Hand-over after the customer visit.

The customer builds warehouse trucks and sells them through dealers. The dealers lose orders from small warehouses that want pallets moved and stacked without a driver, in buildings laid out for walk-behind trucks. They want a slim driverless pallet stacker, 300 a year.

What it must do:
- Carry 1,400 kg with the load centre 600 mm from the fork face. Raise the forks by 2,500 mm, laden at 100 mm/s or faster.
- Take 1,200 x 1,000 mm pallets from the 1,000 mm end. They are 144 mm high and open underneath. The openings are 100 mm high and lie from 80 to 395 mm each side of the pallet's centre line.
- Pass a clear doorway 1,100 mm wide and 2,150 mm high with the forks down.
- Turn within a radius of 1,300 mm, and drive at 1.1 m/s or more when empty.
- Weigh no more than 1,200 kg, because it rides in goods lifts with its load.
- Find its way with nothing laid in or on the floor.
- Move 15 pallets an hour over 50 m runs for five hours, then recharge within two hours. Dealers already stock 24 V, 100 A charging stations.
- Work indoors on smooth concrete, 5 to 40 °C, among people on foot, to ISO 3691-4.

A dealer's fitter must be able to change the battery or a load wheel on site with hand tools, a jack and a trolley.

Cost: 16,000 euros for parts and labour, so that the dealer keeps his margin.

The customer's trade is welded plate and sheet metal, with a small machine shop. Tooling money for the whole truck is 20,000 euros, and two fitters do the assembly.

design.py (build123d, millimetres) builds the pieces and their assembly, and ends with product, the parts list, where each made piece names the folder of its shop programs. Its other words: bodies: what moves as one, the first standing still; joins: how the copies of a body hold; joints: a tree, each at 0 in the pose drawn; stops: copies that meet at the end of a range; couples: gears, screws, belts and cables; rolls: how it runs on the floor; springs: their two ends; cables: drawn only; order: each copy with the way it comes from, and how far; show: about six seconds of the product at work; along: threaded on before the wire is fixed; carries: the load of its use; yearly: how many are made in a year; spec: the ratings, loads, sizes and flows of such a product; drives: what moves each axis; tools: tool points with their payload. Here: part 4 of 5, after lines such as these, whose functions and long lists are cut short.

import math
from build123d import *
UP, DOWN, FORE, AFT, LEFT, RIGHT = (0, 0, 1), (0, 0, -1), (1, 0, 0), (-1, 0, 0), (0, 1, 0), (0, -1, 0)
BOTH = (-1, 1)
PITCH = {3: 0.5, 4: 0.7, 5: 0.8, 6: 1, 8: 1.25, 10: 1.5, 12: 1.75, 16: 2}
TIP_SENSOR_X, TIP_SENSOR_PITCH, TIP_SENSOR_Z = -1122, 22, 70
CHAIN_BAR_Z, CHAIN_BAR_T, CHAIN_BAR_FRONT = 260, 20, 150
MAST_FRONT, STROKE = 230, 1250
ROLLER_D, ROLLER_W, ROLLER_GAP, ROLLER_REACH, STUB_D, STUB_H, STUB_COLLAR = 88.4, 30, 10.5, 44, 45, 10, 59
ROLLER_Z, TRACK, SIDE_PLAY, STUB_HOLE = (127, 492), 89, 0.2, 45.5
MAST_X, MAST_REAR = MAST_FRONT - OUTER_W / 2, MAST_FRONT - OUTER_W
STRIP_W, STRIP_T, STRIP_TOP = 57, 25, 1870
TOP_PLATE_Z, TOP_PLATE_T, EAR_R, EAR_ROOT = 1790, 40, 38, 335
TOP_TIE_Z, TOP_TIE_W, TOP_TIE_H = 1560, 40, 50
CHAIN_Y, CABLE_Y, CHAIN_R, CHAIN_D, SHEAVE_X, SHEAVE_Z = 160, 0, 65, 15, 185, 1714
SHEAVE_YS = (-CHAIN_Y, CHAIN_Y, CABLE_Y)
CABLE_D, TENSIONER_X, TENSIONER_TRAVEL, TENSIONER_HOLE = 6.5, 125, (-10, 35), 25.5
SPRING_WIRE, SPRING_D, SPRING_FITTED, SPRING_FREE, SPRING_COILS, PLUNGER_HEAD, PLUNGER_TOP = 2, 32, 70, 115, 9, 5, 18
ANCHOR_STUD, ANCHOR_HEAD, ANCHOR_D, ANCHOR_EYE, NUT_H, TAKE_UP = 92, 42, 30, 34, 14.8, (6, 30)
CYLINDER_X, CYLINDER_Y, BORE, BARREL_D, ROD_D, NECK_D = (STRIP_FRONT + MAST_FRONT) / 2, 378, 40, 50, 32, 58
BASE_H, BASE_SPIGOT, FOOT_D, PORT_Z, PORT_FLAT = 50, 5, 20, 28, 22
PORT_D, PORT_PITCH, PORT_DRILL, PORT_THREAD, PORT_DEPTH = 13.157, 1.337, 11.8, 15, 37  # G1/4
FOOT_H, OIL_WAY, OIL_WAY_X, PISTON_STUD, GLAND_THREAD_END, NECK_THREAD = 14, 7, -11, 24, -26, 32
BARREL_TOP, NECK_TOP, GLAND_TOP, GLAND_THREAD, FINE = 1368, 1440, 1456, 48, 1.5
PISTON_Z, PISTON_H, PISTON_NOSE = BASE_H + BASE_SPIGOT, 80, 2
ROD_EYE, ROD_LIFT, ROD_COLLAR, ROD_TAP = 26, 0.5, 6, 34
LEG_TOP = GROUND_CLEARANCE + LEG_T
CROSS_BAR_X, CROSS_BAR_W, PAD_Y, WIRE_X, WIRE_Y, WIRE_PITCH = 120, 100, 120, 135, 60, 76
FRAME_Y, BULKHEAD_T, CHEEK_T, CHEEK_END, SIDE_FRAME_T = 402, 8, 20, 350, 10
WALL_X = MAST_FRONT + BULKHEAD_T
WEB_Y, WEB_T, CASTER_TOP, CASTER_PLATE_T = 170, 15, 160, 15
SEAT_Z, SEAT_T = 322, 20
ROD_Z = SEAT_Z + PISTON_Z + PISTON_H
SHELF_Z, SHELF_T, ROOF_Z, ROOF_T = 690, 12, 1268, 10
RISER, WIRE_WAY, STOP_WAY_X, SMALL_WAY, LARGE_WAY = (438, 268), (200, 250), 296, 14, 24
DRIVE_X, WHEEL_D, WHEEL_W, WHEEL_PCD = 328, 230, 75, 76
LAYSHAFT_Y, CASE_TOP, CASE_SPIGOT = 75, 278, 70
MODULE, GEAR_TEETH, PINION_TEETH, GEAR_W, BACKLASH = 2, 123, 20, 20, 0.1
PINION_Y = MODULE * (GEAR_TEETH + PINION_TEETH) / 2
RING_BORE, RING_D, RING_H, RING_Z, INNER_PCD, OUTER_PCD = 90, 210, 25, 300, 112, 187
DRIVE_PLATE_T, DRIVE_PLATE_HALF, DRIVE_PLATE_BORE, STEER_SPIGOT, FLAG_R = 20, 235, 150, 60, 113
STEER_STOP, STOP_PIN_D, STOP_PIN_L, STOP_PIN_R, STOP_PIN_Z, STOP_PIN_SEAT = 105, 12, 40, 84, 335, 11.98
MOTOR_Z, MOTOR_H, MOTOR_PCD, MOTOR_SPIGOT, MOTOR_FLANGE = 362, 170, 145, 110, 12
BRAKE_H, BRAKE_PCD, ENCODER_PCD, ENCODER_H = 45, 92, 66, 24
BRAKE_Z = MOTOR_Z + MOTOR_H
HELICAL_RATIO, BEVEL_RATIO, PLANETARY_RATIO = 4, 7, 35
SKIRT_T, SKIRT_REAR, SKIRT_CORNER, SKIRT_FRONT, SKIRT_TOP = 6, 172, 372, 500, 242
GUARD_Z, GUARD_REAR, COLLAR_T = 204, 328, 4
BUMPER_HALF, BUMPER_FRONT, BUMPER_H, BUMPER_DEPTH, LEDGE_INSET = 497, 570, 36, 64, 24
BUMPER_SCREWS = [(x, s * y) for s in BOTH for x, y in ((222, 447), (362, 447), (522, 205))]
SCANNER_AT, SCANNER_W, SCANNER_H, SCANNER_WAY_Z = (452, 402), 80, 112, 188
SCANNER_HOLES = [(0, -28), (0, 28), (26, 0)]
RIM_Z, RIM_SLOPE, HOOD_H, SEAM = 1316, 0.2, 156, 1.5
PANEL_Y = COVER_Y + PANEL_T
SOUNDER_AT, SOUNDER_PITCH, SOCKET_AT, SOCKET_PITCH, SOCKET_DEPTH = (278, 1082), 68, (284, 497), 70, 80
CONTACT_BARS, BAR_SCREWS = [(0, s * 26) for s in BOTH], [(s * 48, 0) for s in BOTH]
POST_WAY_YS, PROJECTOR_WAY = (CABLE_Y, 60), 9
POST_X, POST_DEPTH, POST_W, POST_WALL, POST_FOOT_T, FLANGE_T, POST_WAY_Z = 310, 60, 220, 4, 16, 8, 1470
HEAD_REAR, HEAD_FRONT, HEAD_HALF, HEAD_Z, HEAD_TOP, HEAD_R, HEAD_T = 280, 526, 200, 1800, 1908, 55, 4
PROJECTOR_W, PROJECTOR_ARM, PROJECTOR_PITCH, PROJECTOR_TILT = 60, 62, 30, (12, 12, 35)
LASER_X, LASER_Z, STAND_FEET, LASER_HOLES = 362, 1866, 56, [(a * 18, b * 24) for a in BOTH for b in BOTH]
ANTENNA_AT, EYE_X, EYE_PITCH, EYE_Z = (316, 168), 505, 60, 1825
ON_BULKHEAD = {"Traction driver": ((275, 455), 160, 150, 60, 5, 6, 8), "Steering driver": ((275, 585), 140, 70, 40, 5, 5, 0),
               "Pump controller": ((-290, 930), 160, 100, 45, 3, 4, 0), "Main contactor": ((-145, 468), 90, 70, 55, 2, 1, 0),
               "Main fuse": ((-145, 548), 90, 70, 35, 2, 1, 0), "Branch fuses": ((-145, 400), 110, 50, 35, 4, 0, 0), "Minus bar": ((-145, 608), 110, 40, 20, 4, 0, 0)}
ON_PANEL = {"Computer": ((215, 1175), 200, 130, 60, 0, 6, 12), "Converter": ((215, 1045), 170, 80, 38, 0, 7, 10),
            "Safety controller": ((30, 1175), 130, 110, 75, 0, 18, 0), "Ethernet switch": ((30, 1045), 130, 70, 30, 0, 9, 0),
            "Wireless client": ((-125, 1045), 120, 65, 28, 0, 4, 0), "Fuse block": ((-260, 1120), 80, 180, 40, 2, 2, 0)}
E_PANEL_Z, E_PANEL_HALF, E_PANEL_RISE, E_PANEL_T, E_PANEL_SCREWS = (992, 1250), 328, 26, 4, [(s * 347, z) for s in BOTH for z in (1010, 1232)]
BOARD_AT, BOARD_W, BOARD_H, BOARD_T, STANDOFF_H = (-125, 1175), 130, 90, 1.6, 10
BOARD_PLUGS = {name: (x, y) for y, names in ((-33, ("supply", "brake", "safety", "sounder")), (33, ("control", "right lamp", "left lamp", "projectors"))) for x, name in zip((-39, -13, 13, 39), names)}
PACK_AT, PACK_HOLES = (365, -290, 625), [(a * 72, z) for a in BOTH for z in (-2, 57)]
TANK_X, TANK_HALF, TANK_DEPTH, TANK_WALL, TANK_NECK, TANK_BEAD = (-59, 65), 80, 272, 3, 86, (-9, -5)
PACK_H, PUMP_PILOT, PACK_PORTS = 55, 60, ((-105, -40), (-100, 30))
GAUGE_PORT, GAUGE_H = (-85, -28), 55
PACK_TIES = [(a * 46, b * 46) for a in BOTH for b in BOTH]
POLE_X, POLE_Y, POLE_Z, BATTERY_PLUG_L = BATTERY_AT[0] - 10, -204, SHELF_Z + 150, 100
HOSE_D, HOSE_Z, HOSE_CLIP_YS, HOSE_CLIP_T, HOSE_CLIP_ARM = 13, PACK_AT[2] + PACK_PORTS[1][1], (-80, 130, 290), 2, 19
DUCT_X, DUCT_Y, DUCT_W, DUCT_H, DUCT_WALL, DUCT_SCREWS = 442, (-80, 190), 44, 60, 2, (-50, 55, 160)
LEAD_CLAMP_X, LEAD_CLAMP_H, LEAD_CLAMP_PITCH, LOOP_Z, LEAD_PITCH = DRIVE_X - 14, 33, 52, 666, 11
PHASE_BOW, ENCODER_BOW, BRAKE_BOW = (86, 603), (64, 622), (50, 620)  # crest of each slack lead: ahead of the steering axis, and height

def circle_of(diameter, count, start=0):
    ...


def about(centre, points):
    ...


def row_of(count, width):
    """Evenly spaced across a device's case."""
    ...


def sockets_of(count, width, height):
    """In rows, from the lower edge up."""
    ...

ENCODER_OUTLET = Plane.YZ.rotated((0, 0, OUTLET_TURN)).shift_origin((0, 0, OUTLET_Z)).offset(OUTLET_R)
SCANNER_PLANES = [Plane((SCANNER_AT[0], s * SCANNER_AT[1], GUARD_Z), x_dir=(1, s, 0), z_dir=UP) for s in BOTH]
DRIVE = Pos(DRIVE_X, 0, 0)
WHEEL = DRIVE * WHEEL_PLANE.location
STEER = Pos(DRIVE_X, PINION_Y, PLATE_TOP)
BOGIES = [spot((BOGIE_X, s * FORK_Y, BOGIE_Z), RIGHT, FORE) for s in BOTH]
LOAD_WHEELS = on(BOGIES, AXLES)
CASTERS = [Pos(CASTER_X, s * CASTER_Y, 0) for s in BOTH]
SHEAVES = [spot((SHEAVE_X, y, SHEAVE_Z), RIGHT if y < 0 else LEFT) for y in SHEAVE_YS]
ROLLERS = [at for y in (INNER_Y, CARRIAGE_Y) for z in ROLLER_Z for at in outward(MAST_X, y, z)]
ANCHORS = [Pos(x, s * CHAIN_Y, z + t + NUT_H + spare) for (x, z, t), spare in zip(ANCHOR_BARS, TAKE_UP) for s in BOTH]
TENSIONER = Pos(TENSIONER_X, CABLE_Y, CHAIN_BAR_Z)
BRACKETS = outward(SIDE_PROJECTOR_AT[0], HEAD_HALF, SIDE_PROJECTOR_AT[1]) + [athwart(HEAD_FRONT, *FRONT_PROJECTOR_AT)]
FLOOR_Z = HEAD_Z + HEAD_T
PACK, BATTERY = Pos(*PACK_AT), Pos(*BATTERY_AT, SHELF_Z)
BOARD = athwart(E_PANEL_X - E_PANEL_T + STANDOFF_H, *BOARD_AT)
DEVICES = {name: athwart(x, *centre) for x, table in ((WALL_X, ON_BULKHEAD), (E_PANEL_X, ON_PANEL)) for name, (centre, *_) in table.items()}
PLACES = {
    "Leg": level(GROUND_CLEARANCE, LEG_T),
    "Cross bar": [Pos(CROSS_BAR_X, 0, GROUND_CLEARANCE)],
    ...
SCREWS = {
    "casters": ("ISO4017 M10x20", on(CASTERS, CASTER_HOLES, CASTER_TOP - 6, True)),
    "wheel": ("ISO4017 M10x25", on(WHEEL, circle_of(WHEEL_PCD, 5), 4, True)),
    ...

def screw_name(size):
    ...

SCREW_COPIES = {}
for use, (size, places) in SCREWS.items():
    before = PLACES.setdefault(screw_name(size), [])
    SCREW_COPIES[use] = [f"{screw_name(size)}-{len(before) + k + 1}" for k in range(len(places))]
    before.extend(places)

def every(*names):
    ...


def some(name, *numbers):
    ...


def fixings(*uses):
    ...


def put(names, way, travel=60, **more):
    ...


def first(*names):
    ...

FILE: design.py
def way_of(at, sign=1):
    return tuple(round(sign * v, 5) + 0.0 for v in Plane(at).z_dir)


def along(name, travel, sign=1, numbers=None):
    """Each copy comes in along its own axis."""
    return [put(f"{name}-{k}", way_of(PLACES[name][k - 1], sign), travel) for k in numbers or range(1, len(PLACES[name]) + 1)]


def tighten(*uses):
    steps = {}
    for use in uses:
        size, places = SCREWS[use]
        for copy, at in zip(SCREW_COPIES[use], places):
            steps.setdefault((way_of(at), int(size.split("x")[1]) + 3), []).append(copy)
    return [put(names, way, travel) for (way, travel), names in steps.items()]


def group(name, steps, way, travel):
    return [{"group": name, "steps": steps}, put("@" + name, way, travel)]


def joined(kind, one, *others):
    return [[one, other, kind] for other in others]


def thread(male, d, start, end, pitch=None):
    return {"male": male, "d": d, "pitch": pitch or PITCH[d], "from": list(start), "to": list(end)}


def tapped(d, points, z0, z1):
    return [thread(False, d, (x, y, z0), (x, y, z1)) for x, y in points]


def made(material, finish, *names, **more):
    return {name: {"folder": name.lower().replace(" ", "_"), "material": material, "finish": finish, **more} for name in names}


def bought(what, finish, grams=None, material="steel", **more):
    return {"bought": what, "finish": finish, "material": material, **({"grams": grams} if grams else {}), **more}


S235, S355, DC01, C45 = "mild steel S235", "structural steel S355", "steel DC01", "steel C45"
BLACK, ORANGE, ZINC = "#17171b paint", "#ee6f0c paint", "zinc steel"
REDUCER = "helical-bevel wheel reducer 28:1, 400 N m, oil-filled"
TRACTION = "servo motor 24 V 1570 W, 5 N m at 3000 rpm"
STEERING = "servo motor 24 V 400 W with two-channel absolute encoder and planetary gearbox 35:1, size 80, on tapered rollers for 5 kN radial"
MANIFOLD = "power pack manifold with 3.7 cm3 gear pump, strainer, 150 bar relief valve, check valve and pressure-compensated 24 V proportional lowering valve with hand knob, and a G1/4 measuring port on the cylinders' side"
BATTERY_PACK = "LiFePO4 battery 24 V 180 Ah with BMS, thermistors, CAN, a fused, switched charge port and a two-pole 350 A plug"
LOAD_ROLLER = "load roller 80 x 60 for two 6204 bearings, cast polyurethane 93 Shore A bonded to a steel core, 500 kg"
CASTER, ROLLER, SLEWING = "spring-loaded swivel castor 125 mm, 400 kg", "adjustable combined mast roller bearing 4.458, 88.4 mm, 22 kN, with weld-in stub", "sealed crossed-roller slewing bearing 90 x 210 x 25"
BRAKE, ENCODER = "spring-applied brake 24 V 25 W, 8 N m, with hand release", "two-channel magnetic safety encoder 5 V, 1024 lines"
HANDSET, CONTACTS, LINE_LIGHT = "hand control pendant 24 V with stop button and coiled lead", "charging contact block 24 V 100 A", "red line projector 24 V 8 W"
TYRED_WHEEL, DRAW_WIRE = "polyurethane drive wheel 230 x 75, 1120 kg", "draw-wire encoder 3 m, SSI 24 V"
NECK = [thread(True, 22, (0, 0, 0), (0, 0, -12), FINE)]

PIECES = {
    **made(S355, BLACK, "Leg", "Cross bar", "Outer upright", "Mast strip", "Cheek", "Web", "Caster plate", "Side deck", "Cylinder seat", "Inner upright", "Inner tie", "Top plate", "Hanger",
           "Fork deck", "Fork tip", "Fork bar", "Back plate", "Roller plate", "Chain bar", "Cylinder base", "Cylinder barrel"),
    **made(S355, BLACK, "Top tie", threads=[thread(False, 16, (0, CABLE_Y, TOP_TIE_H), (0, CABLE_Y, 0), FINE)]),
    **made(S355, BLACK, "Drive plate", threads=[thread(False, 12, (FLAG_R + 2, 0, DRIVE_PLATE_T), (FLAG_R + 2, 0, 0), 1)]),
    **made(S235, BLACK, "Bulkhead", "Side frame", "Battery shelf", "Roof", "Cap bridge", "Fork nose", "Fork conduit", "Box end", "Box top", "Skirt", "Bumper ledge", "Guard plate", "Collar", "Post", "Post foot", "Post top", "Fork prop"),
    **made(DC01, BLACK, "Carriage cover", "Right panel", "Left panel", "Pendant holder", "Console", "Head floor", "Head wall", "Head lid", "Laser stand", "Projector bracket", "Gear guard", "Cap filler"),
    **made(DC01, ORANGE, "Front cover", "Hood"),
    **made("galvanised steel DX51D", ZINC, "Electrical panel"),
    **made(S355, ZINC, "Cylinder clamp", "Rocker"),
    **made(C45, ZINC, "Sheave pin", "Wheel axle", "Bogie pin", "Motor seat"),
    **made(C45, "blackened steel", "Chain wheel", "Steering gear", "Steering pinion"),
    **made("alloy steel 42CrMo4", ZINC, "Chain anchor", threads=[thread(True, 16, (0, 0, -ANCHOR_STUD), (0, 0, -4))]),

    **made(S355, BLACK, "Cylinder neck", threads=[thread(False, GLAND_THREAD, (0, 0, NECK_TOP - BARREL_TOP), (0, 0, NECK_TOP - BARREL_TOP - NECK_THREAD), FINE)]),
    **made(C45, "blackened steel", "Gland", threads=[thread(True, GLAND_THREAD, (0, 0, GLAND_THREAD_END), (0, 0, -4), FINE)]),
    **made(C45, "steel", "Piston", threads=[thread(True, 16, (0, 0, PISTON_H + PISTON_STUD), (0, 0, PISTON_H + 4))]),
    **made("hardened shaft steel", "chrome", "Piston rod", threads=[thread(False, 16, (0, 0, end), (0, 0, end + way * 28)) for end, way in ((0, 1), (TOP_PLATE_Z - ROD_COLLAR - ROD_Z, -1))]),
    **made(C45, ZINC, "Rod end", threads=[thread(True, 16, (0, 0, -PISTON_STUD), (0, 0, -4))]),
    **made("acetal (POM)", "white plastic", "Cable sheave"),
    **made("acetal (POM)", "black plastic", "Cable plunger", threads=[thread(False, 16, (0, 0, CHAIN_BAR_T + PLUNGER_TOP), (0, 0, CHAIN_BAR_T + PLUNGER_TOP - 11), FINE)]),
    **made("stainless steel 304", "steel", "Tensioner spring"),
    **made("PET", "clear", "Right guard", "Left guard"),
    **made("ABS", "#2b292d plastic", "Cap"),
    **made("FR4", "green plastic", "Output board"),
    **{screw_name(size): {"bought": size, "finish": ZINC} for size, _ in SCREWS.values()},
    "Anchor nut": {"bought": "ISO4032 M16"},
    "Antenna nut": {"bought": "ISO4032 M8"},
    "Switch nut": {"bought": "ISO4035 M12x1"},
    "Display nut": {"bought": "ISO4032 M4"},
    "Anchor clip": {"bought": "DIN6799 5"},
    "Cable gland": {"bought": "GLAND M16"},
    "Drive dowel": {"bought": "ISO2338 8x40"},
    "Board standoff": {"bought": "STANDOFF M3x10"},
    "Wheel bearing inner": {"bought": "BEARING 6204"},
    "Wheel bearing outer": {"bought": "BEARING 6204"},
    "Gland ring": {"bought": "ORING 39x2"},
    "Chain bearing inner": bought("sealed ball bearing 6305-2RS 25 x 62 x 17", "steel", 70),
    "Chain bearing outer": bought("sealed ball bearing 6305-2RS 25 x 62 x 17", "steel", 160),
    "Chain wheel shim": bought("support washer DIN 988 25 x 35 x 2", "steel"),
    "Wheel shim": bought("support washer DIN 988 20 x 28 x 2", "steel"),
    "Guard washer": bought("large washer ISO 7093 M6, captive on its screw", ZINC),
    "Skirt shim": bought("slotted shim 30 x 30 x 2, picked to the gap", ZINC),
    "Wheel hub": bought(LOAD_ROLLER, "steel", 780),
    "Wheel tyre": bought(LOAD_ROLLER, "#d9d6cc plastic", 125, "polyurethane"),
    "Stop pin": bought("hardened dowel pin ISO 8734 12 x 40", "steel"),
    "Hose clip": bought("rubber-lined P-clip DIN 3016 for a 13 mm hose", ZINC, 12),
    "Lead clamp": bought("split cable clamp block for 3 x 9 and 2 x 5 mm", "black plastic", 40, "PA6"),
    "Cable duct": bought("cable duct 44 x 60 with lid, 270 long", "grey plastic", 160, "PVC"),
    "Circlip": bought("circlip DIN 471 25 x 1.2", "blackened steel", material="spring steel", flexible=True),
    "Anchor pin": bought("hardened clevis pin 6 mm with head and groove, for leaf chain LH1023", "blackened steel"),
    "Keeper pin": bought("spring pin ISO 8752 6 x 50", "blackened steel", material="spring steel"),
    "Pinion key": bought("parallel key DIN 6885 6 x 6 x 28", "steel"),
    "Rocker bush": bought("wrapped bronze bush 25 x 28 x 11.5 with flange 35", "bronze", material="bronze"),
    "Panel nut": bought("panel nut M22 x 1.5", ZINC, threads=[thread(False, 22, (0, 0, 0), (0, 0, 5), FINE)]),
    "Lid post": bought("hexagon spacer M4 x 100, male-female", ZINC, threads=[thread(True, 4, (0, 0, 0), (0, 0, -5)), *tapped(4, [(0, 0)], HEAD_TOP - FLOOR_Z - HEAD_T, HEAD_TOP - FLOOR_Z - HEAD_T - 10)]),
    "Rubber pad": bought("rubber buffer 30 x 10 with M8 stud", "black rubber", 20, "rubber", threads=[thread(True, 8, (0, 0, 0), (0, 0, -10))]),
    **{f"{name} grommet": bought(f"rubber grommet for a {hole} mm hole in a {wall} mm wall", "black rubber", material="rubber") for name, hole, wall in (
        ("Skirt", SMALL_WAY, SKIRT_T), ("Wall", SMALL_WAY, BULKHEAD_T), ("Roof", SMALL_WAY, ROOF_T), ("Deck", LARGE_WAY, SEAT_T), ("Post", LARGE_WAY, POST_WALL), ("Head", PROJECTOR_WAY, 2 * HEAD_T))},
    "Clamp liner": bought("self-adhesive NBR rubber strip 25 x 2.5", "black rubber", material="rubber"),
    "Piston seal": bought("polyurethane U-cup seal 30 x 40 x 7", "blue rubber", material="rubber"),
    "Wiper": bought("rod wiper seal 32 x 40 x 6", "blue rubber", material="rubber"),
    "Piston band": bought("PTFE guide band 12 x 1.5", "brown plastic", material="PTFE", flexible=True),
    "Gland band": bought("PTFE guide band 14 x 1.5", "brown plastic", material="PTFE", flexible=True),
    "Port fitting": bought("swivel elbow G1/4 with hose-burst valve, 250 bar", ZINC, 150, threads=[thread(True, PORT_D, (0, 0, 0), (0, 0, -11), PORT_PITCH)]),
    "Roller stub": bought(ROLLER, "steel", 800),
    "Roller ring": bought(ROLLER, "steel", 850),
    "Caster top": bought(CASTER, ZINC, 1000),
    "Caster fork": bought(CASTER, ZINC, 900),
    "Caster wheel": bought(CASTER, "#b0492a plastic", 1700, "polyurethane on iron"),
    "Slewing inner": bought(SLEWING, "steel", 2200),
    "Slewing outer": bought(SLEWING, "steel", 2900, threads=tapped(8, circle_of(OUTER_PCD, 8, 22.5), RING_H, 0)),
    "Reducer case": bought(REDUCER, "dark grey paint", 13000, "cast iron", threads=tapped(8, circle_of(INNER_PCD, 6), CASE_TOP, CASE_TOP - 15)),
    "Reducer input": bought(REDUCER, "steel", 680),
    "Reducer layshaft": bought(REDUCER, "steel", 1800),
    "Reducer output": bought(REDUCER, "steel", 3300, threads=tapped(10, circle_of(WHEEL_PCD, 5), 16, 34)),
    "Reducer bearing": bought(REDUCER, "steel", 230),
    "Reducer seal": bought(REDUCER, "black rubber", 15, "rubber"),
    "Drive wheel": bought(TYRED_WHEEL, "dark grey paint", 5000, "cast iron"),
    "Drive tyre": bought(TYRED_WHEEL, "#b0492a plastic", 1300, "polyurethane"),
    "Traction stator": bought(TRACTION, "black paint", 7400, threads=tapped(5, circle_of(BRAKE_PCD, 3, 60), MOTOR_H, MOTOR_H - 14)),
    "Traction rotor": bought(TRACTION, "steel", 3300),
    "Brake body": bought(BRAKE, ZINC, 1900, threads=tapped(4, circle_of(ENCODER_PCD, 2, 90), BRAKE_H, BRAKE_H - 12)),
    "Brake disc": bought(BRAKE, "dark grey plastic", 150),
    "Encoder head": bought(ENCODER, "black plastic", 90, "aluminium"),
    "Encoder magnet": bought(ENCODER, "steel", 12),
    "Steering gearbox": bought(STEERING, "aluminium", 2100),
    "Steering shaft": bought(STEERING, "steel", 950),
    "Steering stator": bought(STEERING, "black paint", 1100),
    "Steering rotor": bought(STEERING, "steel", 400),
    "Zero switch": bought("inductive sensor M12, 24 V", "chrome", 30, threads=[thread(True, 12, (0, 0, -37), (0, 0, 18), 1)]),
    "Pump manifold": bought(MANIFOLD, "aluminium", 4800, "aluminium", threads=tapped(6, PACK_TIES, PACK_H, PACK_H - 18) + [thread(False, PORT_D, (*GAUGE_PORT, PACK_H), (*GAUGE_PORT, PACK_H - PORT_THREAD), PORT_PITCH)]),
    "Pressure sensor": bought("two-channel pressure sensor 250 bar, G1/4, 24 V", "steel", 100, threads=[thread(True, PORT_D, (0, 0, 0), (0, 0, -11), PORT_PITCH)]),
    "Oil tank": bought("hydraulic oil tank 4.4 L with filler and breather, for an 86 mm pilot", "#e4e1d4 plastic", 560, "HDPE"),
    "Tank seal": bought("O-ring 80 x 3.5", "black rubber", 3, "rubber NBR"),
    "Tank band": bought("worm-drive hose clip DIN 3017 80-100", ZINC, 45),
    "Pump motor": bought("DC pump motor 24 V 2500 W with thermal switch", "black paint", 10500),
    "Battery": bought(BATTERY_PACK, "#3a4a5c paint", 58000),
    "Battery plug": bought(BATTERY_PACK, "#c0281e plastic", 350, "plastic"),
    "Traction driver": bought("servo driver 24 V 200 A peak, CANopen, safe torque off, encoder output", "aluminium", 1700, "aluminium"),
    "Steering driver": bought("servo driver 24 V 60 A peak, CANopen, safe torque off, encoder output", "aluminium", 450, "aluminium"),
    "Pump controller": bought("DC pump motor controller 24 V 250 A, CANopen, with enable input and a current-regulated 2 A valve output", "aluminium", 1100, "aluminium"),
    "Main contactor": bought("DC contactor 24 V 500 A with mirror contact", "black plastic", 800, "plastic"),
    "Main fuse": bought("fuse holder with ANL fuse 350 A and blade fuse 20 A", "black plastic", 200, "plastic"),
    "Branch fuses": bought("bolt-down fuse box 24 V with fuses of 175 A, 175 A and 50 A", "black plastic", 250, "plastic"),
    "Minus bar": bought("insulated bus bar 24 V 400 A, four studs", "black plastic", 220, "plastic"),
    "Computer": bought("fanless navigation computer 24 V 40 W", "dark grey paint", 1900, "aluminium"),
    "Converter": bought("isolated DC converter 24 V to 24 V 300 W, with remote on/off input", "aluminium", 700, "aluminium"),
    "Safety controller": bought("two-channel safety controller 24 V 6 W with force-guided relays, encoder and analogue inputs, and Ethernet", "yellow plastic", 700, "plastic"),
    "Ethernet switch": bought("8-port PoE Ethernet switch 24 V 5 W", "blue paint", 350, "aluminium"),
    "Wireless client": bought("Wi-Fi client 24 V 6 W", "grey paint", 300, "aluminium"),
    "Fuse block": bought("fused terminal block, 12 ways, 24 V 30 A", "grey plastic", 400, "plastic"),
    "Wire encoder": bought(DRAW_WIRE, "aluminium", 600, "aluminium"),
    "Wire end": bought("wire end stud M6", ZINC, threads=[thread(True, 6, (0, 0, 0), (0, 0, 10))]),
    "Height switch": bought("inductive block sensor 24 V, 10 mm range", "yellow plastic", 40, "plastic"),
    "Tip sensor": bought("photoelectric distance sensor 24 V", "black plastic", 30, "plastic", threads=tapped(4, [(0, s * TIP_SENSOR_PITCH / 2) for s in BOTH], 0, -10)),
    "Pallet camera": bought("3D laser pallet camera 24 V 8 W, Ethernet", "black plastic", 450, "aluminium"),
    "Junction box": bought("Ethernet input box 24 V 2 W, PoE, with a camera port and 4 x M12", "grey plastic", 250, "plastic"),
    "Pallet switch": bought("photoelectric pallet sensor 24 V", "black plastic", 90, "plastic"),
    "Bumper": bought("safety bumper edge, rubber on aluminium carrier, 8k2", "#cfcac2 plastic", 3600, "aluminium", threads=tapped(6, BUMPER_SCREWS, BUMPER_H, BUMPER_H - 14)),
    "Scanner": bought("safety laser scanner 270 degrees, 24 V 6 W", "#1c1c20 plastic", 800, "aluminium", threads=tapped(5, SCANNER_HOLES, 0, -10)),
    "Sounder": bought("voice alarm sounder 24 V 10 W", "#46474b plastic", 220, "plastic"),
    "Charging socket": bought("battery charging socket SB175, 175 A, panel mount", "#77736f plastic", 220, "plastic"),
    "Contact block": bought(CONTACTS, "black plastic", 900, "plastic", threads=tapped(5, [p for bar in CONTACT_BARS for p in about(bar, BAR_SCREWS)], 52, 40)),
    "Contact bar": bought("copper contact bar for the charging block", "copper", 140, "copper"),
    "Pendant": bought(HANDSET, "#b4b0a0 plastic", 380, "plastic"),
    "Pendant grip": bought(HANDSET, "#f0b818 plastic", 90, "plastic"),
    "Pendant stop": bought(HANDSET, "#c0281e plastic", 10, "plastic"),
    "Pendant key": bought(HANDSET, "black plastic", 5, "plastic"),
    "Coiled lead": bought(HANDSET, "black rubber", 130, "rubber"),
    "Stop button": bought("emergency stop button 22 mm, 2 NC, 24 V", "#8e1c16 plastic", 60, "plastic", threads=NECK),
    "Key switch": bought("key switch 22 mm, 24 V", "chrome", 70, threads=NECK),
    "Reset button": bought("reset push button 22 mm, 24 V", "#9a9a78 plastic", 40, "plastic", threads=NECK),
    "Pendant plug": bought("keyed 7-pole plug in its 22 mm panel socket", "#e0c838 plastic", 60, "plastic", threads=NECK),
    "Service socket": bought("RJ45 panel socket with square flange and cap", "black plastic", 25, "plastic"),
    "Amber lamp": bought("amber LED signal lamp 24 V 3 W", "#ffa51f plastic", 70, "plastic", threads=NECK),
    "Display": bought("7 inch touch screen 24 V 7 W", "#101014 plastic", 600, "plastic"),
    "Projector": bought(LINE_LIGHT, "#3c3d3c paint", 330, "aluminium", threads=[thread(False, 5, (s * PROJECTOR_W / 2, 0, 0), (s * (PROJECTOR_W / 2 - 10), 0, 0)) for s in BOTH]),
    "Projector lens": bought(LINE_LIGHT, "#e5301a plastic", 15, "plastic"),
    "Navigation laser": bought("3D navigation lidar 360 degrees, 24 V 7 W", "#33383a plastic", 270, "aluminium", threads=tapped(3, LASER_HOLES, 0, 8)),
    "Obstacle camera": bought("photoelectric and ultrasonic overhead sensor 24 V 4 W", "black plastic", 160, "aluminium", threads=tapped(4, [(0, s * EYE_PITCH / 2) for s in BOTH], 0, 10)),
    "Antenna": bought("Wi-Fi rod antenna with M8 stud", "black plastic", 45, "plastic", threads=[thread(True, 8, (0, 0, 0), (0, 0, 12))]),
}

# The welds are MAG fillets; skirt, ledge, guard plate and collar are stitched from inside
JOINS = [
    *joined("weld", "Cross bar-1", *every("Leg")),
    *joined("weld", "Bulkhead-1", *every("Outer upright", "Web", "Side deck", "Side frame", "Battery shelf", "Roof")),
    *joined("weld", "Top tie-1", *every("Outer upright")),
    *joined("weld", "Roof-1", *every("Cap bridge")),
    *joined("weld", "Top plate-1", *every("Inner upright", "Hanger")),
    *joined("weld", "Back plate-1", *every("Fork bar", "Box end", "Box top", "Roller plate", "Chain bar")),
    *joined("weld", "Skirt-1", "Bumper ledge-1", "Guard plate-1"),
    *joined("weld", "Post-1", "Post foot-1", "Post top-1", "Cap filler-1"),
    ["Guard plate-1", "Collar-1", "weld"], ["Head floor-1", "Head wall-1", "weld"],
    *joined("press", "Electrical panel-1", *every("Board standoff")),
    ["Traction rotor-1", "Encoder magnet-1", "glue"],  # retaining compound
    ["Pendant-1", "Pendant holder-1", "rests"],
    *[[f"Anchor clip-{k}", f"Anchor pin-{k}", "snap"] for k in range(1, 5)],
    *[[f"Circlip-{k}", shaft, "snap"] for k, shaft in enumerate(every("Sheave pin", "Rod end", "Cable plunger"), 1)],
    ["Stop pin-1", "Motor seat-1", "press"],
    ["Oil tank-1", "Pump manifold-1", "snap"], ["Tank band-1", "Oil tank-1", "clamp"],
    *[[f"Rocker bush-{k}", f"Rocker-{k}", "press"] for k in range(1, 5)],
    *[[f"Wheel bearing outer-{k}", f"Wheel hub-{(k + 1) // 2}", "press"] for k in range(1, 9)],
    *[[f"Chain bearing outer-{k}", f"Chain wheel-{(k + 1) // 2}", "press"] for k in range(1, 5)],
]
for k in (1, 2):
    JOINS += [
        *joined("weld", f"Leg-{k}", f"Outer upright-{k}", f"Mast strip-{k}", f"Cheek-{k}"),
        *joined("weld", f"Outer upright-{k}", f"Mast strip-{k}", f"Cylinder seat-{k}"),
        *joined("weld", f"Cheek-{k}", f"Cylinder seat-{k}", f"Caster plate-{k}", f"Side deck-{k}"),
        *joined("weld", f"Web-{k}", f"Caster plate-{k}", f"Side deck-{k}"),
        *joined("weld", f"Side frame-{k}", f"Side deck-{k}", "Roof-1"),
        *joined("weld", f"Inner upright-{k}", *every("Inner tie"), *some("Roller stub", k, k + 2)),
        *joined("weld", f"Roller plate-{k}", "Chain bar-1", *some("Roller stub", k + 4, k + 6)),
        *joined("weld", f"Fork deck-{k}", f"Fork tip-{k}", f"Fork conduit-{k}", *some("Fork bar", 2 * k - 1, 2 * k)),
        *joined("weld", f"Fork nose-{k}", f"Fork tip-{k}", *some("Fork bar", 2 * k - 1, 2 * k)),
        *joined("weld", f"Cylinder barrel-{k}", f"Cylinder base-{k}", f"Cylinder neck-{k}"),
        [f"Clamp liner-{k}", f"Cylinder barrel-{k}", "glue"], [f"Keeper pin-{k}", f"Leg-{k}", "press"], [f"Drive dowel-{k}", f"Side deck-{k}", "press"],
    ]

BODIES = {
    "chassis": ["Leg-1"],
    "inner mast": every("Inner upright", "Inner tie", "Top plate", "Hanger", "Sheave pin", "Chain bearing inner", "Chain wheel shim", "Piston", "Piston seal", "Piston band", "Piston rod", "Rod end")
    + some("Roller stub", 1, 2, 3, 4) + some("Circlip", 1, 2, 3, 4, 5),
    "carriage": every("Fork deck", "Fork tip", "Fork bar", "Fork nose", "Fork conduit", "Back plate", "Box end", "Box top", "Roller plate", "Chain bar", "Carriage cover", "Tip sensor", "Pallet camera", "Junction box", "Pallet switch", "Wire end", "Tensioner spring")
    + some("Roller stub", 5, 6, 7, 8) + some("Chain anchor", 3, 4) + some("Anchor pin", 3, 4) + some("Anchor clip", 3, 4) + some("Anchor nut", 5, 6, 7, 8)
    + some("Deck grommet", 3, 4) + fixings("tip sensors", "carriage devices", "carriage cover"),
    "tensioner": ["Cable plunger-1", "Circlip-6", "Cable gland-2"],
    "turret": every("Slewing inner", "Steering gear", "Motor seat", "Stop pin", "Reducer case", "Reducer bearing", "Reducer seal", "Traction stator", "Brake body", "Encoder head")
    + fixings("motor seat", "traction motor", "brake", "encoder", "flag"),
    "drive wheel": every("Reducer output", "Drive wheel", "Drive tyre") + fixings("wheel"),
    "layshaft": every("Reducer layshaft"),
    "traction rotor": every("Reducer input", "Traction rotor", "Brake disc", "Encoder magnet"),
    "pinion": every("Steering shaft", "Steering pinion", "Pinion key") + fixings("pinion"),
    "steering rotor": every("Steering rotor"),
    "cable sheave": every("Cable sheave"),
    **{f"roller {k}": some("Roller ring", k) for k in range(1, 9)},
    **{f"chain wheel {k}": some("Chain wheel", k) + some("Chain bearing outer", 2 * k - 1, 2 * k) for k in (1, 2)},
    **{f"bogie {k}": [c for name in ("Rocker", "Rocker bush", "Wheel axle") for c in some(name, 2 * k - 1, 2 * k)]
       + [c for name in ("Wheel bearing inner", "Wheel shim") for c in some(name, *range(4 * k - 3, 4 * k + 1))] + fixings("axles")[4 * k - 4:4 * k] for k in (1, 2)},
    **{f"load wheel {k}": some("Wheel hub", k) + some("Wheel tyre", k) + some("Wheel bearing outer", 2 * k - 1, 2 * k) for k in range(1, 5)},
    **{f"caster fork {k}": some("Caster fork", k) for k in (1, 2)},
    **{f"caster wheel {k}": some("Caster wheel", k) for k in (1, 2)},
}


def hinge(name, base, at, axis, moves=None, **more):
    return {"name": name, "type": "hinge", "on": base, "moves": moves or name, "at": list(at.position), "axis": list(axis), **more}


JOINTS = [
    {"name": "mast", "type": "slide", "on": "chassis", "moves": "inner mast", "at": [MAST_X, 0, ROLLER_Z[1]], "axis": list(UP), "range": [0, STROKE]},
    {"name": "lift", "type": "slide", "on": "inner mast", "moves": "carriage", "at": [MAST_X, 0, ROLLER_Z[1]], "axis": list(UP), "range": [0, STROKE]},
    # The carriage's cable pulls the plunger up against its spring
    {"name": "tensioner", "type": "slide", "on": "carriage", "moves": "tensioner", "at": list(TENSIONER.position), "axis": list(UP), "range": list(TENSIONER_TRAVEL), "holds_by": "load"},
    # The controller steers to 5 degrees short of the stop pin
    hinge("steering", "chassis", PLACES["Slewing inner"][0], UP, "turret", range=[-STEER_STOP, STEER_STOP]),
    hinge("traction", "turret", WHEEL, LEFT, "drive wheel"),
    hinge("layshaft", "turret", DRIVE * Pos(0, LAYSHAFT_Y, 250), UP),
    hinge("traction rotor", "turret", DRIVE * Pos(0, 0, MOTOR_Z), UP),
    hinge("pinion", "chassis", STEER, UP),
    hinge("steering rotor", "chassis", STEER * Pos(0, 0, 140), UP),
    hinge("cable sheave", "inner mast", SHEAVES[2], LEFT),
    *[hinge(f"roller {k + 1}", "inner mast" if k < 4 else "carriage", at * Pos(0, 0, ROLLER_GAP + ROLLER_W / 2), LEFT) for k, at in enumerate(ROLLERS)],
    *[hinge(f"chain wheel {k + 1}", "inner mast", SHEAVES[k], LEFT) for k in (0, 1)],
    # The floor sets each bogie; its range is what a sill or a ramp asks of it, and has no stop
    *[hinge(f"bogie {k + 1}", "chassis", at, LEFT, range=[-5, 5], holds_by="load") for k, at in enumerate(BOGIES)],
    *[hinge(f"load wheel {k + 1}", f"bogie {k // 2 + 1}", at, LEFT) for k, at in enumerate(LOAD_WHEELS)],
    *[hinge(f"caster fork {k + 1}", "chassis", at * Pos(0, 0, CASTER_TOP - 17), UP) for k, at in enumerate(CASTERS)],
    *[hinge(f"caster wheel {k + 1}", f"caster fork {k + 1}", at, LEFT) for k, at in enumerate(PLACES["Caster wheel"])],
]

COUPLES = [
    {"follows": "lift", "drive": "mast", "ratio": 1, "cable": True},  # by the two leaf chains
    {"follows": "pinion", "drive": "steering", "ratio": -GEAR_TEETH / PINION_TEETH, "between": ["Steering pinion-1", "Steering gear-1"]},
    {"follows": "steering rotor", "drive": "pinion", "ratio": PLANETARY_RATIO, "between": ["Steering rotor-1", "Steering shaft-1"], "unit": True},
    {"follows": "layshaft", "drive": "traction", "ratio": BEVEL_RATIO, "between": ["Reducer layshaft-1", "Reducer output-1"], "unit": True},
    {"follows": "traction rotor", "drive": "layshaft", "ratio": -HELICAL_RATIO, "between": ["Reducer input-1", "Reducer layshaft-1"], "unit": True},
]


def both_sides(name, travel=60):
    """The right copy comes from the right, the left one from the left."""
    return [put(f"{name}-1", RIGHT, travel), put(f"{name}-2", LEFT, travel)]


def bearing(name, k, way):
    return put([f"{name} inner-{k}", f"{name} outer-{k}"], way, 25)


def bogie_steps(k):
    steps = [first(f"Rocker-{2 * k}"), put(f"Rocker bush-{2 * k}", LEFT, 15)]
    for n in (2 * k - 1, 2 * k):
        wheel = [first(f"Wheel hub-{n}", f"Wheel tyre-{n}"), bearing("Wheel bearing", 2 * n - 1, RIGHT), bearing("Wheel bearing", 2 * n, LEFT), put(f"Wheel axle-{n}", RIGHT, 90),
                 put(f"Wheel shim-{2 * n - 1}", RIGHT, 15), put(f"Wheel shim-{2 * n}", LEFT, 15)]
        steps += group(f"load wheel {n}", wheel, RIGHT, 20)
    ends = fixings("axles")[4 * k - 4:4 * k]
    return steps + [put(f"Rocker-{2 * k - 1}", RIGHT, 20), put(f"Rocker bush-{2 * k - 1}", RIGHT, 15), put(ends[:2], RIGHT, 23), put(ends[2:], LEFT, 23)]


def cylinder_steps(k):
    wound = lambda name: {"put": [f"{name}-{k}"], "in_place": "wound"}
    rod = [first(f"Piston rod-{k}"), put(f"Rod end-{k}", UP, 30), put(f"Piston-{k}", DOWN, 30), put(f"Piston seal-{k}", DOWN, 25), wound("Piston band")]
    gland = [first(f"Gland-{k}"), wound("Gland band"), put(f"Wiper-{k}", UP, 20), put(f"Gland ring-{k}", DOWN, 20)]
    return [first(f"Cylinder base-{k}"), put(f"Cylinder barrel-{k}", UP, 10), put(f"Cylinder neck-{k}", UP, 15), wound("Clamp liner"),
            *group(f"rod {k}", rod, UP, NECK_TOP), *group(f"gland {k}", gland, UP, 140)]


def chain_wheel_steps(k):
    return [first(f"Chain wheel-{k}"), bearing("Chain bearing", 2 * k - 1, way_of(SHEAVES[k - 1])), put(f"Chain wheel shim-{k + 4}", way_of(SHEAVES[k - 1], -1), 25), bearing("Chain bearing", 2 * k, way_of(SHEAVES[k - 1], -1))]


def anchor_steps(k, upper_nut):
    return [*group(f"anchor {k}", [first(f"Chain anchor-{k}"), put(f"Anchor pin-{k}", RIGHT, 40), put(f"Anchor clip-{k}", UP, 12), put(f"Anchor nut-{upper_nut}", DOWN, 95)], UP, 80), put(f"Anchor nut-{upper_nut + 2}", DOWN, 55)]


def panel_devices(name, *nuts):
    return along(name, 35) + along("Panel nut", 32, numbers=nuts)


CHASSIS_STEPS = [
    first("Cross bar-1"), *both_sides("Leg"), put(every("Outer upright"), UP), put(every("Mast strip"), UP), *both_sides("Cheek"), *both_sides("Cylinder seat", 70),
    put("Top tie-1", FORE), put("Bulkhead-1", FORE, 130), put(every("Web"), FORE), put(every("Caster plate"), FORE, 270), put(every("Side deck"), UP, 30), *both_sides("Side frame"),
    put("Battery shelf-1", FORE, 200), put("Roof-1", FORE, 200), put(every("Cap bridge"), UP),
]
INNER_MAST_STEPS = [
    first("Top plate-1"), put(every("Hanger"), DOWN), put(every("Inner upright"), DOWN), put(every("Inner tie"), FORE),
    *along("Roller stub", 20, numbers=range(1, 5)), *along("Roller ring", 35, numbers=range(1, 5)),
    *[step for k in (1, 2) for step in group(f"chain wheel {k}", chain_wheel_steps(k), DOWN, 110)], put(some("Chain wheel shim", 1, 2, 3, 4), DOWN, 60), put("Cable sheave-1", DOWN, 110),
    *along("Sheave pin", 74, -1, numbers=(3, 1, 2)), *along("Circlip", 8, numbers=(1, 2, 3)),
]
CARRIAGE_STEPS = [
    first("Back plate-1"), put(every("Fork bar"), AFT), put(every("Fork nose"), AFT), put(every("Fork conduit"), DOWN), {"put": every("Fork deck"), "path": [[-110, 0, 0], [0, 0, 40]]}, put(every("Fork tip"), UP),
    *both_sides("Box end"), put("Box top-1", UP),
    put(every("Roller plate"), FORE), put("Chain bar-1", FORE, 130),
    *along("Roller stub", 20, numbers=range(5, 9)), *along("Roller ring", 35, numbers=range(5, 9)),
    *anchor_steps(3, 5), *anchor_steps(4, 6), *along("Deck grommet", 26, numbers=(3, 4)),
    *group("plunger", [first("Cable plunger-1"), put("Tensioner spring-1", UP, 115)], DOWN, 45), put("Circlip-6", UP, 12), put("Cable gland-2", UP, 12),
    put("Wire end-1", DOWN, 15), put(every("Tip sensor"), DOWN), *tighten("tip sensors"),
    put(every("Pallet camera", "Junction box", "Pallet switch"), AFT, 100), *tighten("carriage devices"), put("Carriage cover-1", AFT, 60), *tighten("carriage cover"),
]
STEERING_STEPS = [
    first(*every("Steering gearbox", "Steering shaft", "Steering stator", "Steering rotor")), put("Pinion key-1", way_of(SCREWS["pinion"][1][0]), 15), put("Steering pinion-1", DOWN, 40), *tighten("pinion"),
]
DRIVE_STEPS = [
    first(*every("Reducer case", "Reducer input", "Reducer layshaft", "Reducer output", "Reducer bearing", "Reducer seal")), put(every("Drive wheel", "Drive tyre"), RIGHT, 110), *tighten("wheel"),
    put("Steering gear-1", UP, 80), *tighten("flag"), put(every("Slewing inner", "Slewing outer"), UP), put("Drive plate-1", UP), *tighten("slewing ring"),
    *group("seat", [first("Motor seat-1"), put("Stop pin-1", RIGHT, 45)], UP, 60), *tighten("motor seat"),
    put(every("Traction stator", "Traction rotor"), UP, 65), *tighten("traction motor"), put(every("Brake body", "Brake disc"), UP), *tighten("brake"),
    put(every("Encoder head", "Encoder magnet"), UP, 20), *tighten("encoder"), *group("steering motor", STEERING_STEPS, UP, 75), *tighten("steering motor"),
    put("Zero switch-1", UP, 45), put("Switch nut-1", UP, 25),
]
PACK_STEPS = [
    first("Pump manifold-1"), put("Tank seal-1", DOWN, TANK_DEPTH), *group("tank", [first("Oil tank-1"), put("Tank band-1", UP, 25)], DOWN, TANK_DEPTH), put("Pump motor-1", UP), *tighten("pump motor"), put("Pressure sensor-1", UP),
]
PANEL_STEPS = [
    first("Electrical panel-1"), put(every("Board standoff"), FORE, 15), put(every(*ON_PANEL), FORE), *tighten("controls"), put("Output board-1", FORE), *tighten("board"),
]
SKIRT_STEPS = [
    first("Bumper ledge-1"), put("Skirt-1", UP), put("Guard plate-1", UP), put("Collar-1", UP), put("Bumper-1", DOWN), *tighten("bumper"), *along("Skirt grommet", 12),
    *[put(f"Scanner-{k + 1}", tuple(plane.x_dir), 120) for k, plane in enumerate(SCANNER_PLANES)], *tighten("scanners"),
]
CONSOLE_STEPS = [first("Console-1"), *along("Display", 35), *tighten("display"), *along("Display nut", 8),
                 *panel_devices("Key switch", 3), *panel_devices("Reset button", 4), *panel_devices("Pendant plug", 5), *along("Service socket", 30), *tighten("service socket")]
HEAD_STEPS = [
    first("Head floor-1"), put("Head wall-1", FORE, 250), *panel_devices("Amber lamp", 6, 7), put(every("Antenna"), DOWN, 15), put(every("Antenna nut"), UP, 12), *along("Projector bracket", 20), *tighten("brackets"),
    *along("Head grommet", 12),
    *[put(some("Projector", k + 1) + some("Projector lens", k + 1), way_of(at), 60) for k, at in enumerate(BRACKETS)], *tighten("projectors"),
    {"put": ["Obstacle camera-1"], "path": [[-10, 0, 0], [0, 0, 130]]}, *tighten("obstacle camera"),
    *group("laser", [first("Laser stand-1"), put("Navigation laser-1", UP), *tighten("laser")], UP, 130), *tighten("laser stand"), put(every("Lid post"), UP, 10),
]
ORDER = [
    *CHASSIS_STEPS, *along("Wall grommet", 14), *along("Deck grommet", 26, numbers=(1, 2)), *along("Roof grommet", 16),
    *[step for k in (1, 2) for step in group(f"bogie {k}", bogie_steps(k), UP, 90)], *along("Bogie pin", 125), put(every("Keeper pin"), UP),
    *[put(some("Caster top", k) + some("Caster fork", k) + some("Caster wheel", k), DOWN, 140) for k in (1, 2)], *tighten("casters"),
    put(every("Hose clip"), DOWN), *tighten("hose clips"), put(every("Lead clamp", "Cable duct"), DOWN), *tighten("lead clamp", "duct"),
    *group("drive module", DRIVE_STEPS, FORE, 320), put(every("Drive dowel"), UP, 45), *tighten("drive plate"), put("Gear guard-1", UP, 350), *tighten("gear guard"),
    put(every("Rubber pad"), UP, 15), put("Wire encoder-1", UP), *tighten("wire encoder"),
    *[step for k in (1, 2) for step in (put(f"Cylinder clamp-{k}", (0, 2 * k - 3, 0), 70), *group(f"cylinder {k}", cylinder_steps(k), UP, 20), put(f"Cylinder clamp-{k + 2}", (0, 2 * k - 3, 0)))],
    *tighten("clamps"), put(every("Port fitting"), FORE, 50), *anchor_steps(1, 1), *anchor_steps(2, 2), put("Cable gland-1", UP, 12), put("Height switch-1", UP), *tighten("height switch"),
    *group("mast", INNER_MAST_STEPS + group("carriage", CARRIAGE_STEPS, DOWN, 520), UP, STRIP_TOP), *along("Circlip", 8, numbers=(4, 5)),
    *[{"put": [f"{name}-1"], "path": [[300, 0, 0]]} for name in ON_BULKHEAD], *tighten("drivers"),
    *group("power pack", PACK_STEPS, FORE, 250), *tighten("power pack"),
    put(every("Battery", "Battery plug"), FORE, 250), *tighten("battery"), *group("electrics", PANEL_STEPS, FORE, 250), *tighten("electrical panel"),
    *group("skirt", SKIRT_STEPS, FORE, 350), put(every("Skirt shim"), AFT, 50), *tighten("skirt sides", "skirt front"),
    *group("post", [first("Post foot-1"), put("Post-1", UP), put("Post top-1", UP), put("Cap filler-1", AFT), *along("Post grommet", 10)], UP, 130), *tighten("post"),
    {"group": "cap", "steps": [first("Cap-1"), *panel_devices("Stop button", 1, 2)]}, {"put": ["@cap"], "path": [[0, 0, 70], [300, 0, 0]]}, *tighten("cap"),
    *group("console", CONSOLE_STEPS, UP, 470), *tighten("console"),
    *group("head", HEAD_STEPS, UP, 60), *tighten("head"), put("Head lid-1", UP), *tighten("lid"),
    put("Right guard-1", RIGHT, 320), put("Left guard-1", LEFT, 320), put(every("Guard washer"), FORE, 5), *tighten("mast guards"),
    put("Front cover-1", FORE, 250), put("Hood-1", (1, 0, -RIM_SLOPE), 300), *tighten("hood"),
    *group("right panel", [first("Right panel-1"), put(every("Sounder", "Charging socket", "Pendant holder"), RIGHT, 90), *tighten("right fittings", "holder")], RIGHT, 90),
    *group("left panel", [first("Left panel-1"), put("Contact block-1", LEFT), put(every("Contact bar"), LEFT), *tighten("contacts", "contact bars")], LEFT, 60), *tighten("side panels"),
    put("Fork prop-1", LEFT), *tighten("fork prop"),
    {"put": every("Pendant", "Pendant grip", "Pendant stop", "Pendant key", "Coiled lead"), "path": [[0, 0, 20], [0, -120, 0]]},
]


def course(d, *corners, body="chassis"):
    """A cable's way round corners, each bent at a little over three diameters."""
    points = [Vector(p) for p in corners]
    ways = [(b - a).normalized() for a, b in zip(points, points[1:])]
    stations = [(points[0], ways[0])]
    for corner, before, after in zip(points[1:], ways, ways[1:]):
        reach = 3.3 * d * math.tan(math.radians(before.get_angle(after)) / 2)
        stations += [(corner - before * reach, before), (corner + after * reach, after)]
    return [[body, [round(v, 2) for v in at], [round(v, 4) for v in way]] for at, way in stations + [(points[-1], ways[-1])]]


def cable(d, *corners, finish="black rubber", body="chassis", then=()):
    return {"d": d, "finish": finish, "through": course(d, *corners, body=body) + list(then)}


def terminal(name, k, stud=False):
    _, width, height, depth, studs, plugs, _ = {**ON_BULKHEAD, **ON_PANEL}[name]
    at = (row_of(studs, width)[k], height / 2 - 16, depth + 12) if stud else (*sockets_of(plugs, width, height)[k], depth + 8)
    return tuple((DEVICES[name] * Pos(*at)).position)


def leaving(point, x):
    """From a terminal straight forward to the depth x."""
    return [point, (x, *point[1:])]


def plug(name, k, x):
    return leaving(terminal(name, k), x)


def stud(name, k, x):
    return leaving(terminal(name, k, True), x)


def board(name, x):
    return leaving(tuple((BOARD * Pos(*BOARD_PLUGS[name], BOARD_T)).position), x)


def rising(lane, y, low):
    """Through the duct and up beside the battery, which so comes out with only its own leads undone."""
    x, side, under = 440 + 6.5 * (lane % 3), -226 - 7 * (lane // 3), 662 - 7 * (lane // 3)
    return [(x, y, low), (x, y, under), (x, side, under), (x, side, E_PANEL_Z[0] + 10)]


def ducted(z, start, end):
    """The power leads lie one over the other along the duct's rear wall."""
    x = DUCT_X - DUCT_W / 2 + DUCT_WALL + 6
    return [(x, start, z), (x, end, z)]


def up_the_post(y, x_below, top, x=POST_X):
    return [(x_below, y, ROOF_Z - 26), (x, y, ROOF_Z - 26), (x, y, top)]


def over_sheave(y):
    return [["inner mast", [SHEAVE_X + CHAIN_R * math.cos(a), y, SHEAVE_Z + CHAIN_R * math.sin(a)], [-math.sin(a), 0, math.cos(a)]] for a in (k * math.pi / 4 for k in range(5))]


def on_turret(bow, end, way=DOWN):
    """A slack lead runs down through the crest of its bow, and along a way into its outlet."""
    x, y, z = end
    return [["turret", [DRIVE_X + bow[0], y, bow[1]], list(DOWN)], ["turret", [DRIVE_X + x, y, z], list(way)]]


def scanner_lead(k, x, y):
    plane = SCANNER_PLANES[k]
    back = [tuple(plane.from_local_coords((-SCANNER_W / 2 - reach, 0, SCANNER_WAY_Z - GUARD_Z))) for reach in (6, 45)]
    return [*back, (x, y, SCANNER_WAY_Z + 8), (x, y, SEAT_Z + 25)]


RED, BLUE, GREY, GREEN, PHASE = "red rubber", "blue rubber", "grey rubber", "green rubber", ORANGE.replace("paint", "rubber")
WIRING_Z, HOSE_X, CLIPPED_X = FLOOR_Z + 45, CYLINDER_X + PORT_FLAT + 52, WALL_X + HOSE_CLIP_T + HOSE_D / 2
DOWN_PORT, SIDE_PORT = (tuple((PACK * Pos(*at)).position) for at in ((*PACK_PORTS[0], -22), (PACK_PORTS[1][0], 73, PACK_PORTS[1][1])))
PLUG_Z, PUMP_TOP, SOCKET_BACK, PLUNGER_Z = POLE_Z - BATTERY_PLUG_L, PACK_AT[2] + PACK_H + 209, SOCKET_DEPTH - PANEL_Y, CHAIN_BAR_Z - SPRING_FITTED - PLUNGER_HEAD

# Supply rails; both poles are wired and the chassis carries no current. Studs wear rubber boots, and the risers are tied in a bundle
#   Battery 24 V, plug, 350 A fuse and 500 A main contactor, on 50 mm2. Branch fuses: traction driver (200 A peak) and pump controller (150 A), each 175 A on 35 mm2;
#   steering driver (60 A peak), 50 A on 10 mm2.
#   Charging 24 V, 100 A, on 25 mm2: side socket and contact block, to the battery's fused charge port, which is dead until a charger answers.
#   Logic 24 V, 12 A, 20 A fuse: fuse block and isolated converter, then computer, safety controller, Ethernet switch, wireless client and output board.
#   The key switch closes the converter's remote input, and carries only its few milliamperes.
# Traction motor: traction driver, three phases of 25 mm2 and an encoder lead. Steering motor: steering driver, three phases of 6 mm2, its encoder and zero switch.
# Pump motor and lowering valve: pump controller, which sets the valve's current, and so the speed of descent. Brake, lamps, projectors and sounder: output board.
# Stop buttons, pendant, bumper, scanners, reset button, pressure sensor, both drivers' encoder outputs, wire encoder and height switch (it sees the inner mast's ties pass,
#   and so checks the wire encoder): safety controller. It picks the scanners' fields by speed and steering angle, and allows 0.3 m/s with the forks over 500.
#   It weighs the load by the lift's pressure, and ends the lift at the height set for that load.
#   To stop, it takes away the drivers' torque and the pump controller's enable, drops the contactor, behind which the lowering valve closes,
#   and opens both poles of the brake's coil with two force-guided contacts, which it reads back.
# CAN: computer, drivers, pump controller, battery. Ethernet: computer, safety controller (pendant keys, warning fields, height), wireless client, service socket
#   and, with their power, navigation laser, overhead sensor and carriage.
CABLES = [
    # Leaf chains LH1023, 49 kN each, as plain strands
    *[{"d": CHAIN_D, "finish": "blackened steel", "through": [["chassis", list((ANCHORS[k] * Pos(0, 0, ANCHOR_HEAD)).position), list(UP)], *over_sheave(SHEAVE_YS[k]),
                                                              ["carriage", list((ANCHORS[k + 2] * Pos(0, 0, ANCHOR_HEAD)).position), list(DOWN)]]} for k in (0, 1)],
    # Pressure hoses DN6, 250 bar, in burst sleeves
    cable(HOSE_D, DOWN_PORT, (*DOWN_PORT[:2], 545), (HOSE_X, -CYLINDER_Y, 440), (HOSE_X, -CYLINDER_Y, 376)),
    cable(HOSE_D, SIDE_PORT, (SIDE_PORT[0], -175, HOSE_Z), (CLIPPED_X, -115, HOSE_Z), (CLIPPED_X, 312, HOSE_Z), (HOSE_X, CYLINDER_Y, HOSE_Z), (HOSE_X, CYLINDER_Y, 376)),
    # Battery, fuses, contactor and drivers
    cable(12, (344, POLE_Y, PLUG_Z), (344, POLE_Y, 660), *stud("Main fuse", 0, 344)[::-1], finish=RED),
    cable(12, *stud("Main fuse", 1, 348), *stud("Main contactor", 1, 348)[::-1], finish=RED),
    cable(12, *stud("Main contactor", 0, 348), *stud("Branch fuses", 0, 348)[::-1], finish=RED),
    cable(12, (310, POLE_Y, PLUG_Z), (310, POLE_Y, 672), *stud("Minus bar", 0, 318)[::-1]),
    cable(11, *stud("Branch fuses", 2, 428), *ducted(626, -150, 240), *stud("Traction driver", 4, 420)[::-1], finish=RED),
    cable(11, *stud("Minus bar", 1, 330), *ducted(638, -168, 225), *stud("Traction driver", 3, 406)[::-1]),
    cable(11, *stud("Branch fuses", 1, 392), (392, -195, 590), (392, -225, 680), (392, -225, 930), *stud("Pump controller", 2, 350)[::-1], finish=RED),
    cable(11, *stud("Minus bar", 3, 378), (378, -225, 690), (378, -225, 985), *stud("Pump controller", 1, 345)[::-1]),
    *[cable(11, *stud("Pump controller", k, 340), (PACK_AT[0], y, 930), (PACK_AT[0], y, PUMP_TOP), finish=colour) for k, y, colour in ((0, PACK_AT[1] - 22, "black rubber"), (2, PACK_AT[1] + 22, RED))],
    cable(7, *stud("Branch fuses", 3, 412), (418, -190, 560), *ducted(648, -190, 290), *stud("Steering driver", 4, 400)[::-1], finish=RED),
    cable(7, *stud("Traction driver", 3, 365), *stud("Steering driver", 3, 365)[::-1]),
    # Charging
    *[cable(9, (SOCKET_AT[0], SOCKET_BACK, z), (SOCKET_AT[0], lane, z), (SOCKET_AT[0], lane, 715), (256, y, 790), (256, y, top), (292, y, top), finish=colour)
      for z, lane, y, top, colour in ((SOCKET_AT[1] + 12, -222, -205, 860, RED), (SOCKET_AT[1] - 12, -210, -190, 885, "black rubber"))],
    *[cable(9, (x, PANEL_Y, 500), (x, 370, 500), (x, 370, z), *ducted(z, 335, y), (428, y, top), (400, POLE_Y, top), (362, POLE_Y, top), finish=colour)
      for x, z, y, top, colour in ((280, 668, -238, 865, RED), (296, 657, -250, 890, "black rubber"))],
    # Traction motor: continuous-flex leads hang in slack bows from their clamp over the steering axis.
    # Free lengths from the clamp: phases 205, encoder 138, brake 118
    *[cable(9, *stud("Traction driver", k, 350), (350, terminal("Traction driver", k, True)[1], LOOP_Z), (274 - 9 * k, 70, LOOP_Z), (274 - 9 * k, y, LOOP_Z), (DRIVE_X, y, LOOP_Z),
            finish=PHASE, then=on_turret(PHASE_BOW, (73, y, BRAKE_Z - 8))) for k, y in enumerate((LEAD_PITCH, 0, -LEAD_PITCH))],
    cable(5, *plug("Traction driver", 0, 385), (385, 200, 560), (385, 200, 640), (285, 60, LOOP_Z - LEAD_PITCH), (285, LEAD_PITCH / 2, LOOP_Z - LEAD_PITCH), (DRIVE_X - 3, LEAD_PITCH / 2, LOOP_Z - LEAD_PITCH),
          finish=GREEN, then=on_turret(ENCODER_BOW, ENCODER_OUTLET.origin + (0, 0, BRAKE_Z + BRAKE_H), -ENCODER_OUTLET.z_dir)),
    cable(5, *board("brake", 400), *rising(0, -135, 0)[:0:-1], (285, -60, LOOP_Z - LEAD_PITCH), (285, -LEAD_PITCH / 2, LOOP_Z - LEAD_PITCH), (DRIVE_X - 3, -LEAD_PITCH / 2, LOOP_Z - LEAD_PITCH),
          finish=GREY, then=on_turret(BRAKE_BOW, (42, -14, BRAKE_Z + BRAKE_H))),
    # Steering motor, its encoder and zero switch
    *[cable(6, *stud("Steering driver", k, x), (x, y, 604), (400, y, 604), (400, y, 520), (DRIVE_X + 42, y, 520), finish=PHASE) for k, (x, y) in enumerate((312 + 8 * k, PINION_Y - 8 + 8 * k) for k in range(3))],
    cable(5, *plug("Steering driver", 0, 322), (DRIVE_X, 195, 586), (DRIVE_X, PINION_Y, 586), (DRIVE_X, PINION_Y, 556), finish=GREEN),
    cable(4, (443, 0, 360), (443, 0, 400), (443, 215, 400), *plug("Steering driver", 1, 400)[::-1], finish=GREY),
    # CAN bus
    cable(5, *plug("Computer", 3, 400), *rising(1, 262, 450)[::-1], *plug("Traction driver", 1, 380)[::-1], finish=BLUE),
    cable(5, *plug("Traction driver", 2, 380), *plug("Steering driver", 2, 380)[::-1], finish=BLUE),
    cable(5, *plug("Computer", 0, 420), (420, -200, 1000), *plug("Pump controller", 2, 325)[::-1], finish=BLUE),
    cable(5, *plug("Pump controller", 3, 312), (312, -241, 945), (312, -205, 945), (312, -205, POLE_Z + 75), finish=BLUE),
    # Safety controller: torque off, contactor, pump enable, brake contacts, speed and steering angle
    cable(5, *plug("Safety controller", 3, 410), *rising(2, 262, 430)[::-1], *plug("Traction driver", 3, 390)[::-1], finish=GREY),
    cable(5, *plug("Traction driver", 4, 390), *plug("Steering driver", 3, 390)[::-1], finish=GREY),
    cable(5, *plug("Safety controller", 0, 410), *rising(3, -145, 448)[::-1], terminal("Main contactor", 0), finish=GREY),
    cable(5, *plug("Safety controller", 6, 380), (380, -290, 1010), *plug("Pump controller", 1, 322)[::-1], finish=GREY),
    cable(6, *plug("Safety controller", 7, 372), *board("safety", 372)[::-1], finish=GREY),
    cable(5, *plug("Safety controller", 5, 430), *rising(7, 238, 420)[::-1], *plug("Traction driver", 5, 400)[::-1], finish=GREEN),
    cable(5, *plug("Safety controller", 8, 430), *rising(8, 238, 565)[::-1], *plug("Steering driver", 4, 440)[::-1], finish=GREEN),
    # Logic supply and network
    cable(7, *plug("Main fuse", 0, 404), (404, -226, 680), (404, -226, 1100), *stud("Fuse block", 1, 390)[::-1], finish=RED),
    cable(7, *stud("Minus bar", 2, 362), (362, -135, 662), (413, -226, 662), (413, -226, 1060), (375, -272, 1120), *stud("Fuse block", 0, 375)[::-1]),
    cable(7, *plug("Fuse block", 1, 385), *plug("Converter", 0, 385)[::-1], finish=RED),
    *[cable(5, *plug("Converter", k, x), *end[::-1], finish=RED) for k, (x, end) in enumerate(((335, plug("Ethernet switch", 5, 335)), (345, plug("Wireless client", 3, 345)), (370, board("supply", 370)),
                                                                                             (378, plug("Safety controller", 11, 378)), (355, plug("Computer", 5, 355))), 1)],
    cable(5, *plug("Computer", 1, 355), *plug("Ethernet switch", 4, 355)[::-1], finish=GREEN),
    cable(5, *plug("Safety controller", 10, 392), *plug("Ethernet switch", 8, 392)[::-1], finish=GREEN),
    cable(5, *plug("Wireless client", 2, 325), *plug("Ethernet switch", 0, 325)[::-1], finish=GREEN),
    cable(5, *plug("Computer", 2, 395), *board("control", 395)[::-1], finish=GREY),
    # Scanners, bumper, wire encoder, valve and sounder
    cable(6, *scanner_lead(0, RISER[0], -RISER[1]), (446, -258, 440), (446, -258, E_PANEL_Z[0]), *plug("Safety controller", 1, 420)[::-1]),
    cable(6, *scanner_lead(1, RISER[0] - 2, RISER[1] + 5), *rising(4, 250, 440), *plug("Safety controller", 4, 420)[::-1]),
    cable(4, (BUMPER_FRONT - BUMPER_DEPTH, 190, 48), (460, 190, 48), (460, 255, 140), (444, 266, 240), (444, 266, 350), *rising(5, 250, 440), *plug("Safety controller", 2, 425)[::-1]),
    cable(5, (WIRE_X, WIRE_Y + 29, 120), (WIRE_X, 185, 120), (210, 185, 120), (210, WIRE_WAY[0], 190), (210, *WIRE_WAY), (300, *WIRE_WAY), (435, 263, WIRE_WAY[1]), (435, 263, 350), *rising(6, 238, 440),
          *plug("Safety controller", 9, 415)[::-1], finish=BLUE),
    {"d": 1, "finish": "steel", "through": [["chassis", [WIRE_X, WIRE_Y, LEG_TOP + 92], list(UP)], ["carriage", [WIRE_X, WIRE_Y, CHAIN_BAR_Z - 14], list(UP)]]},
    cable(5, *plug("Pump controller", 0, 425), (436, -314, 840), (436, -314, PACK_AT[2] + 45), finish=GREY),
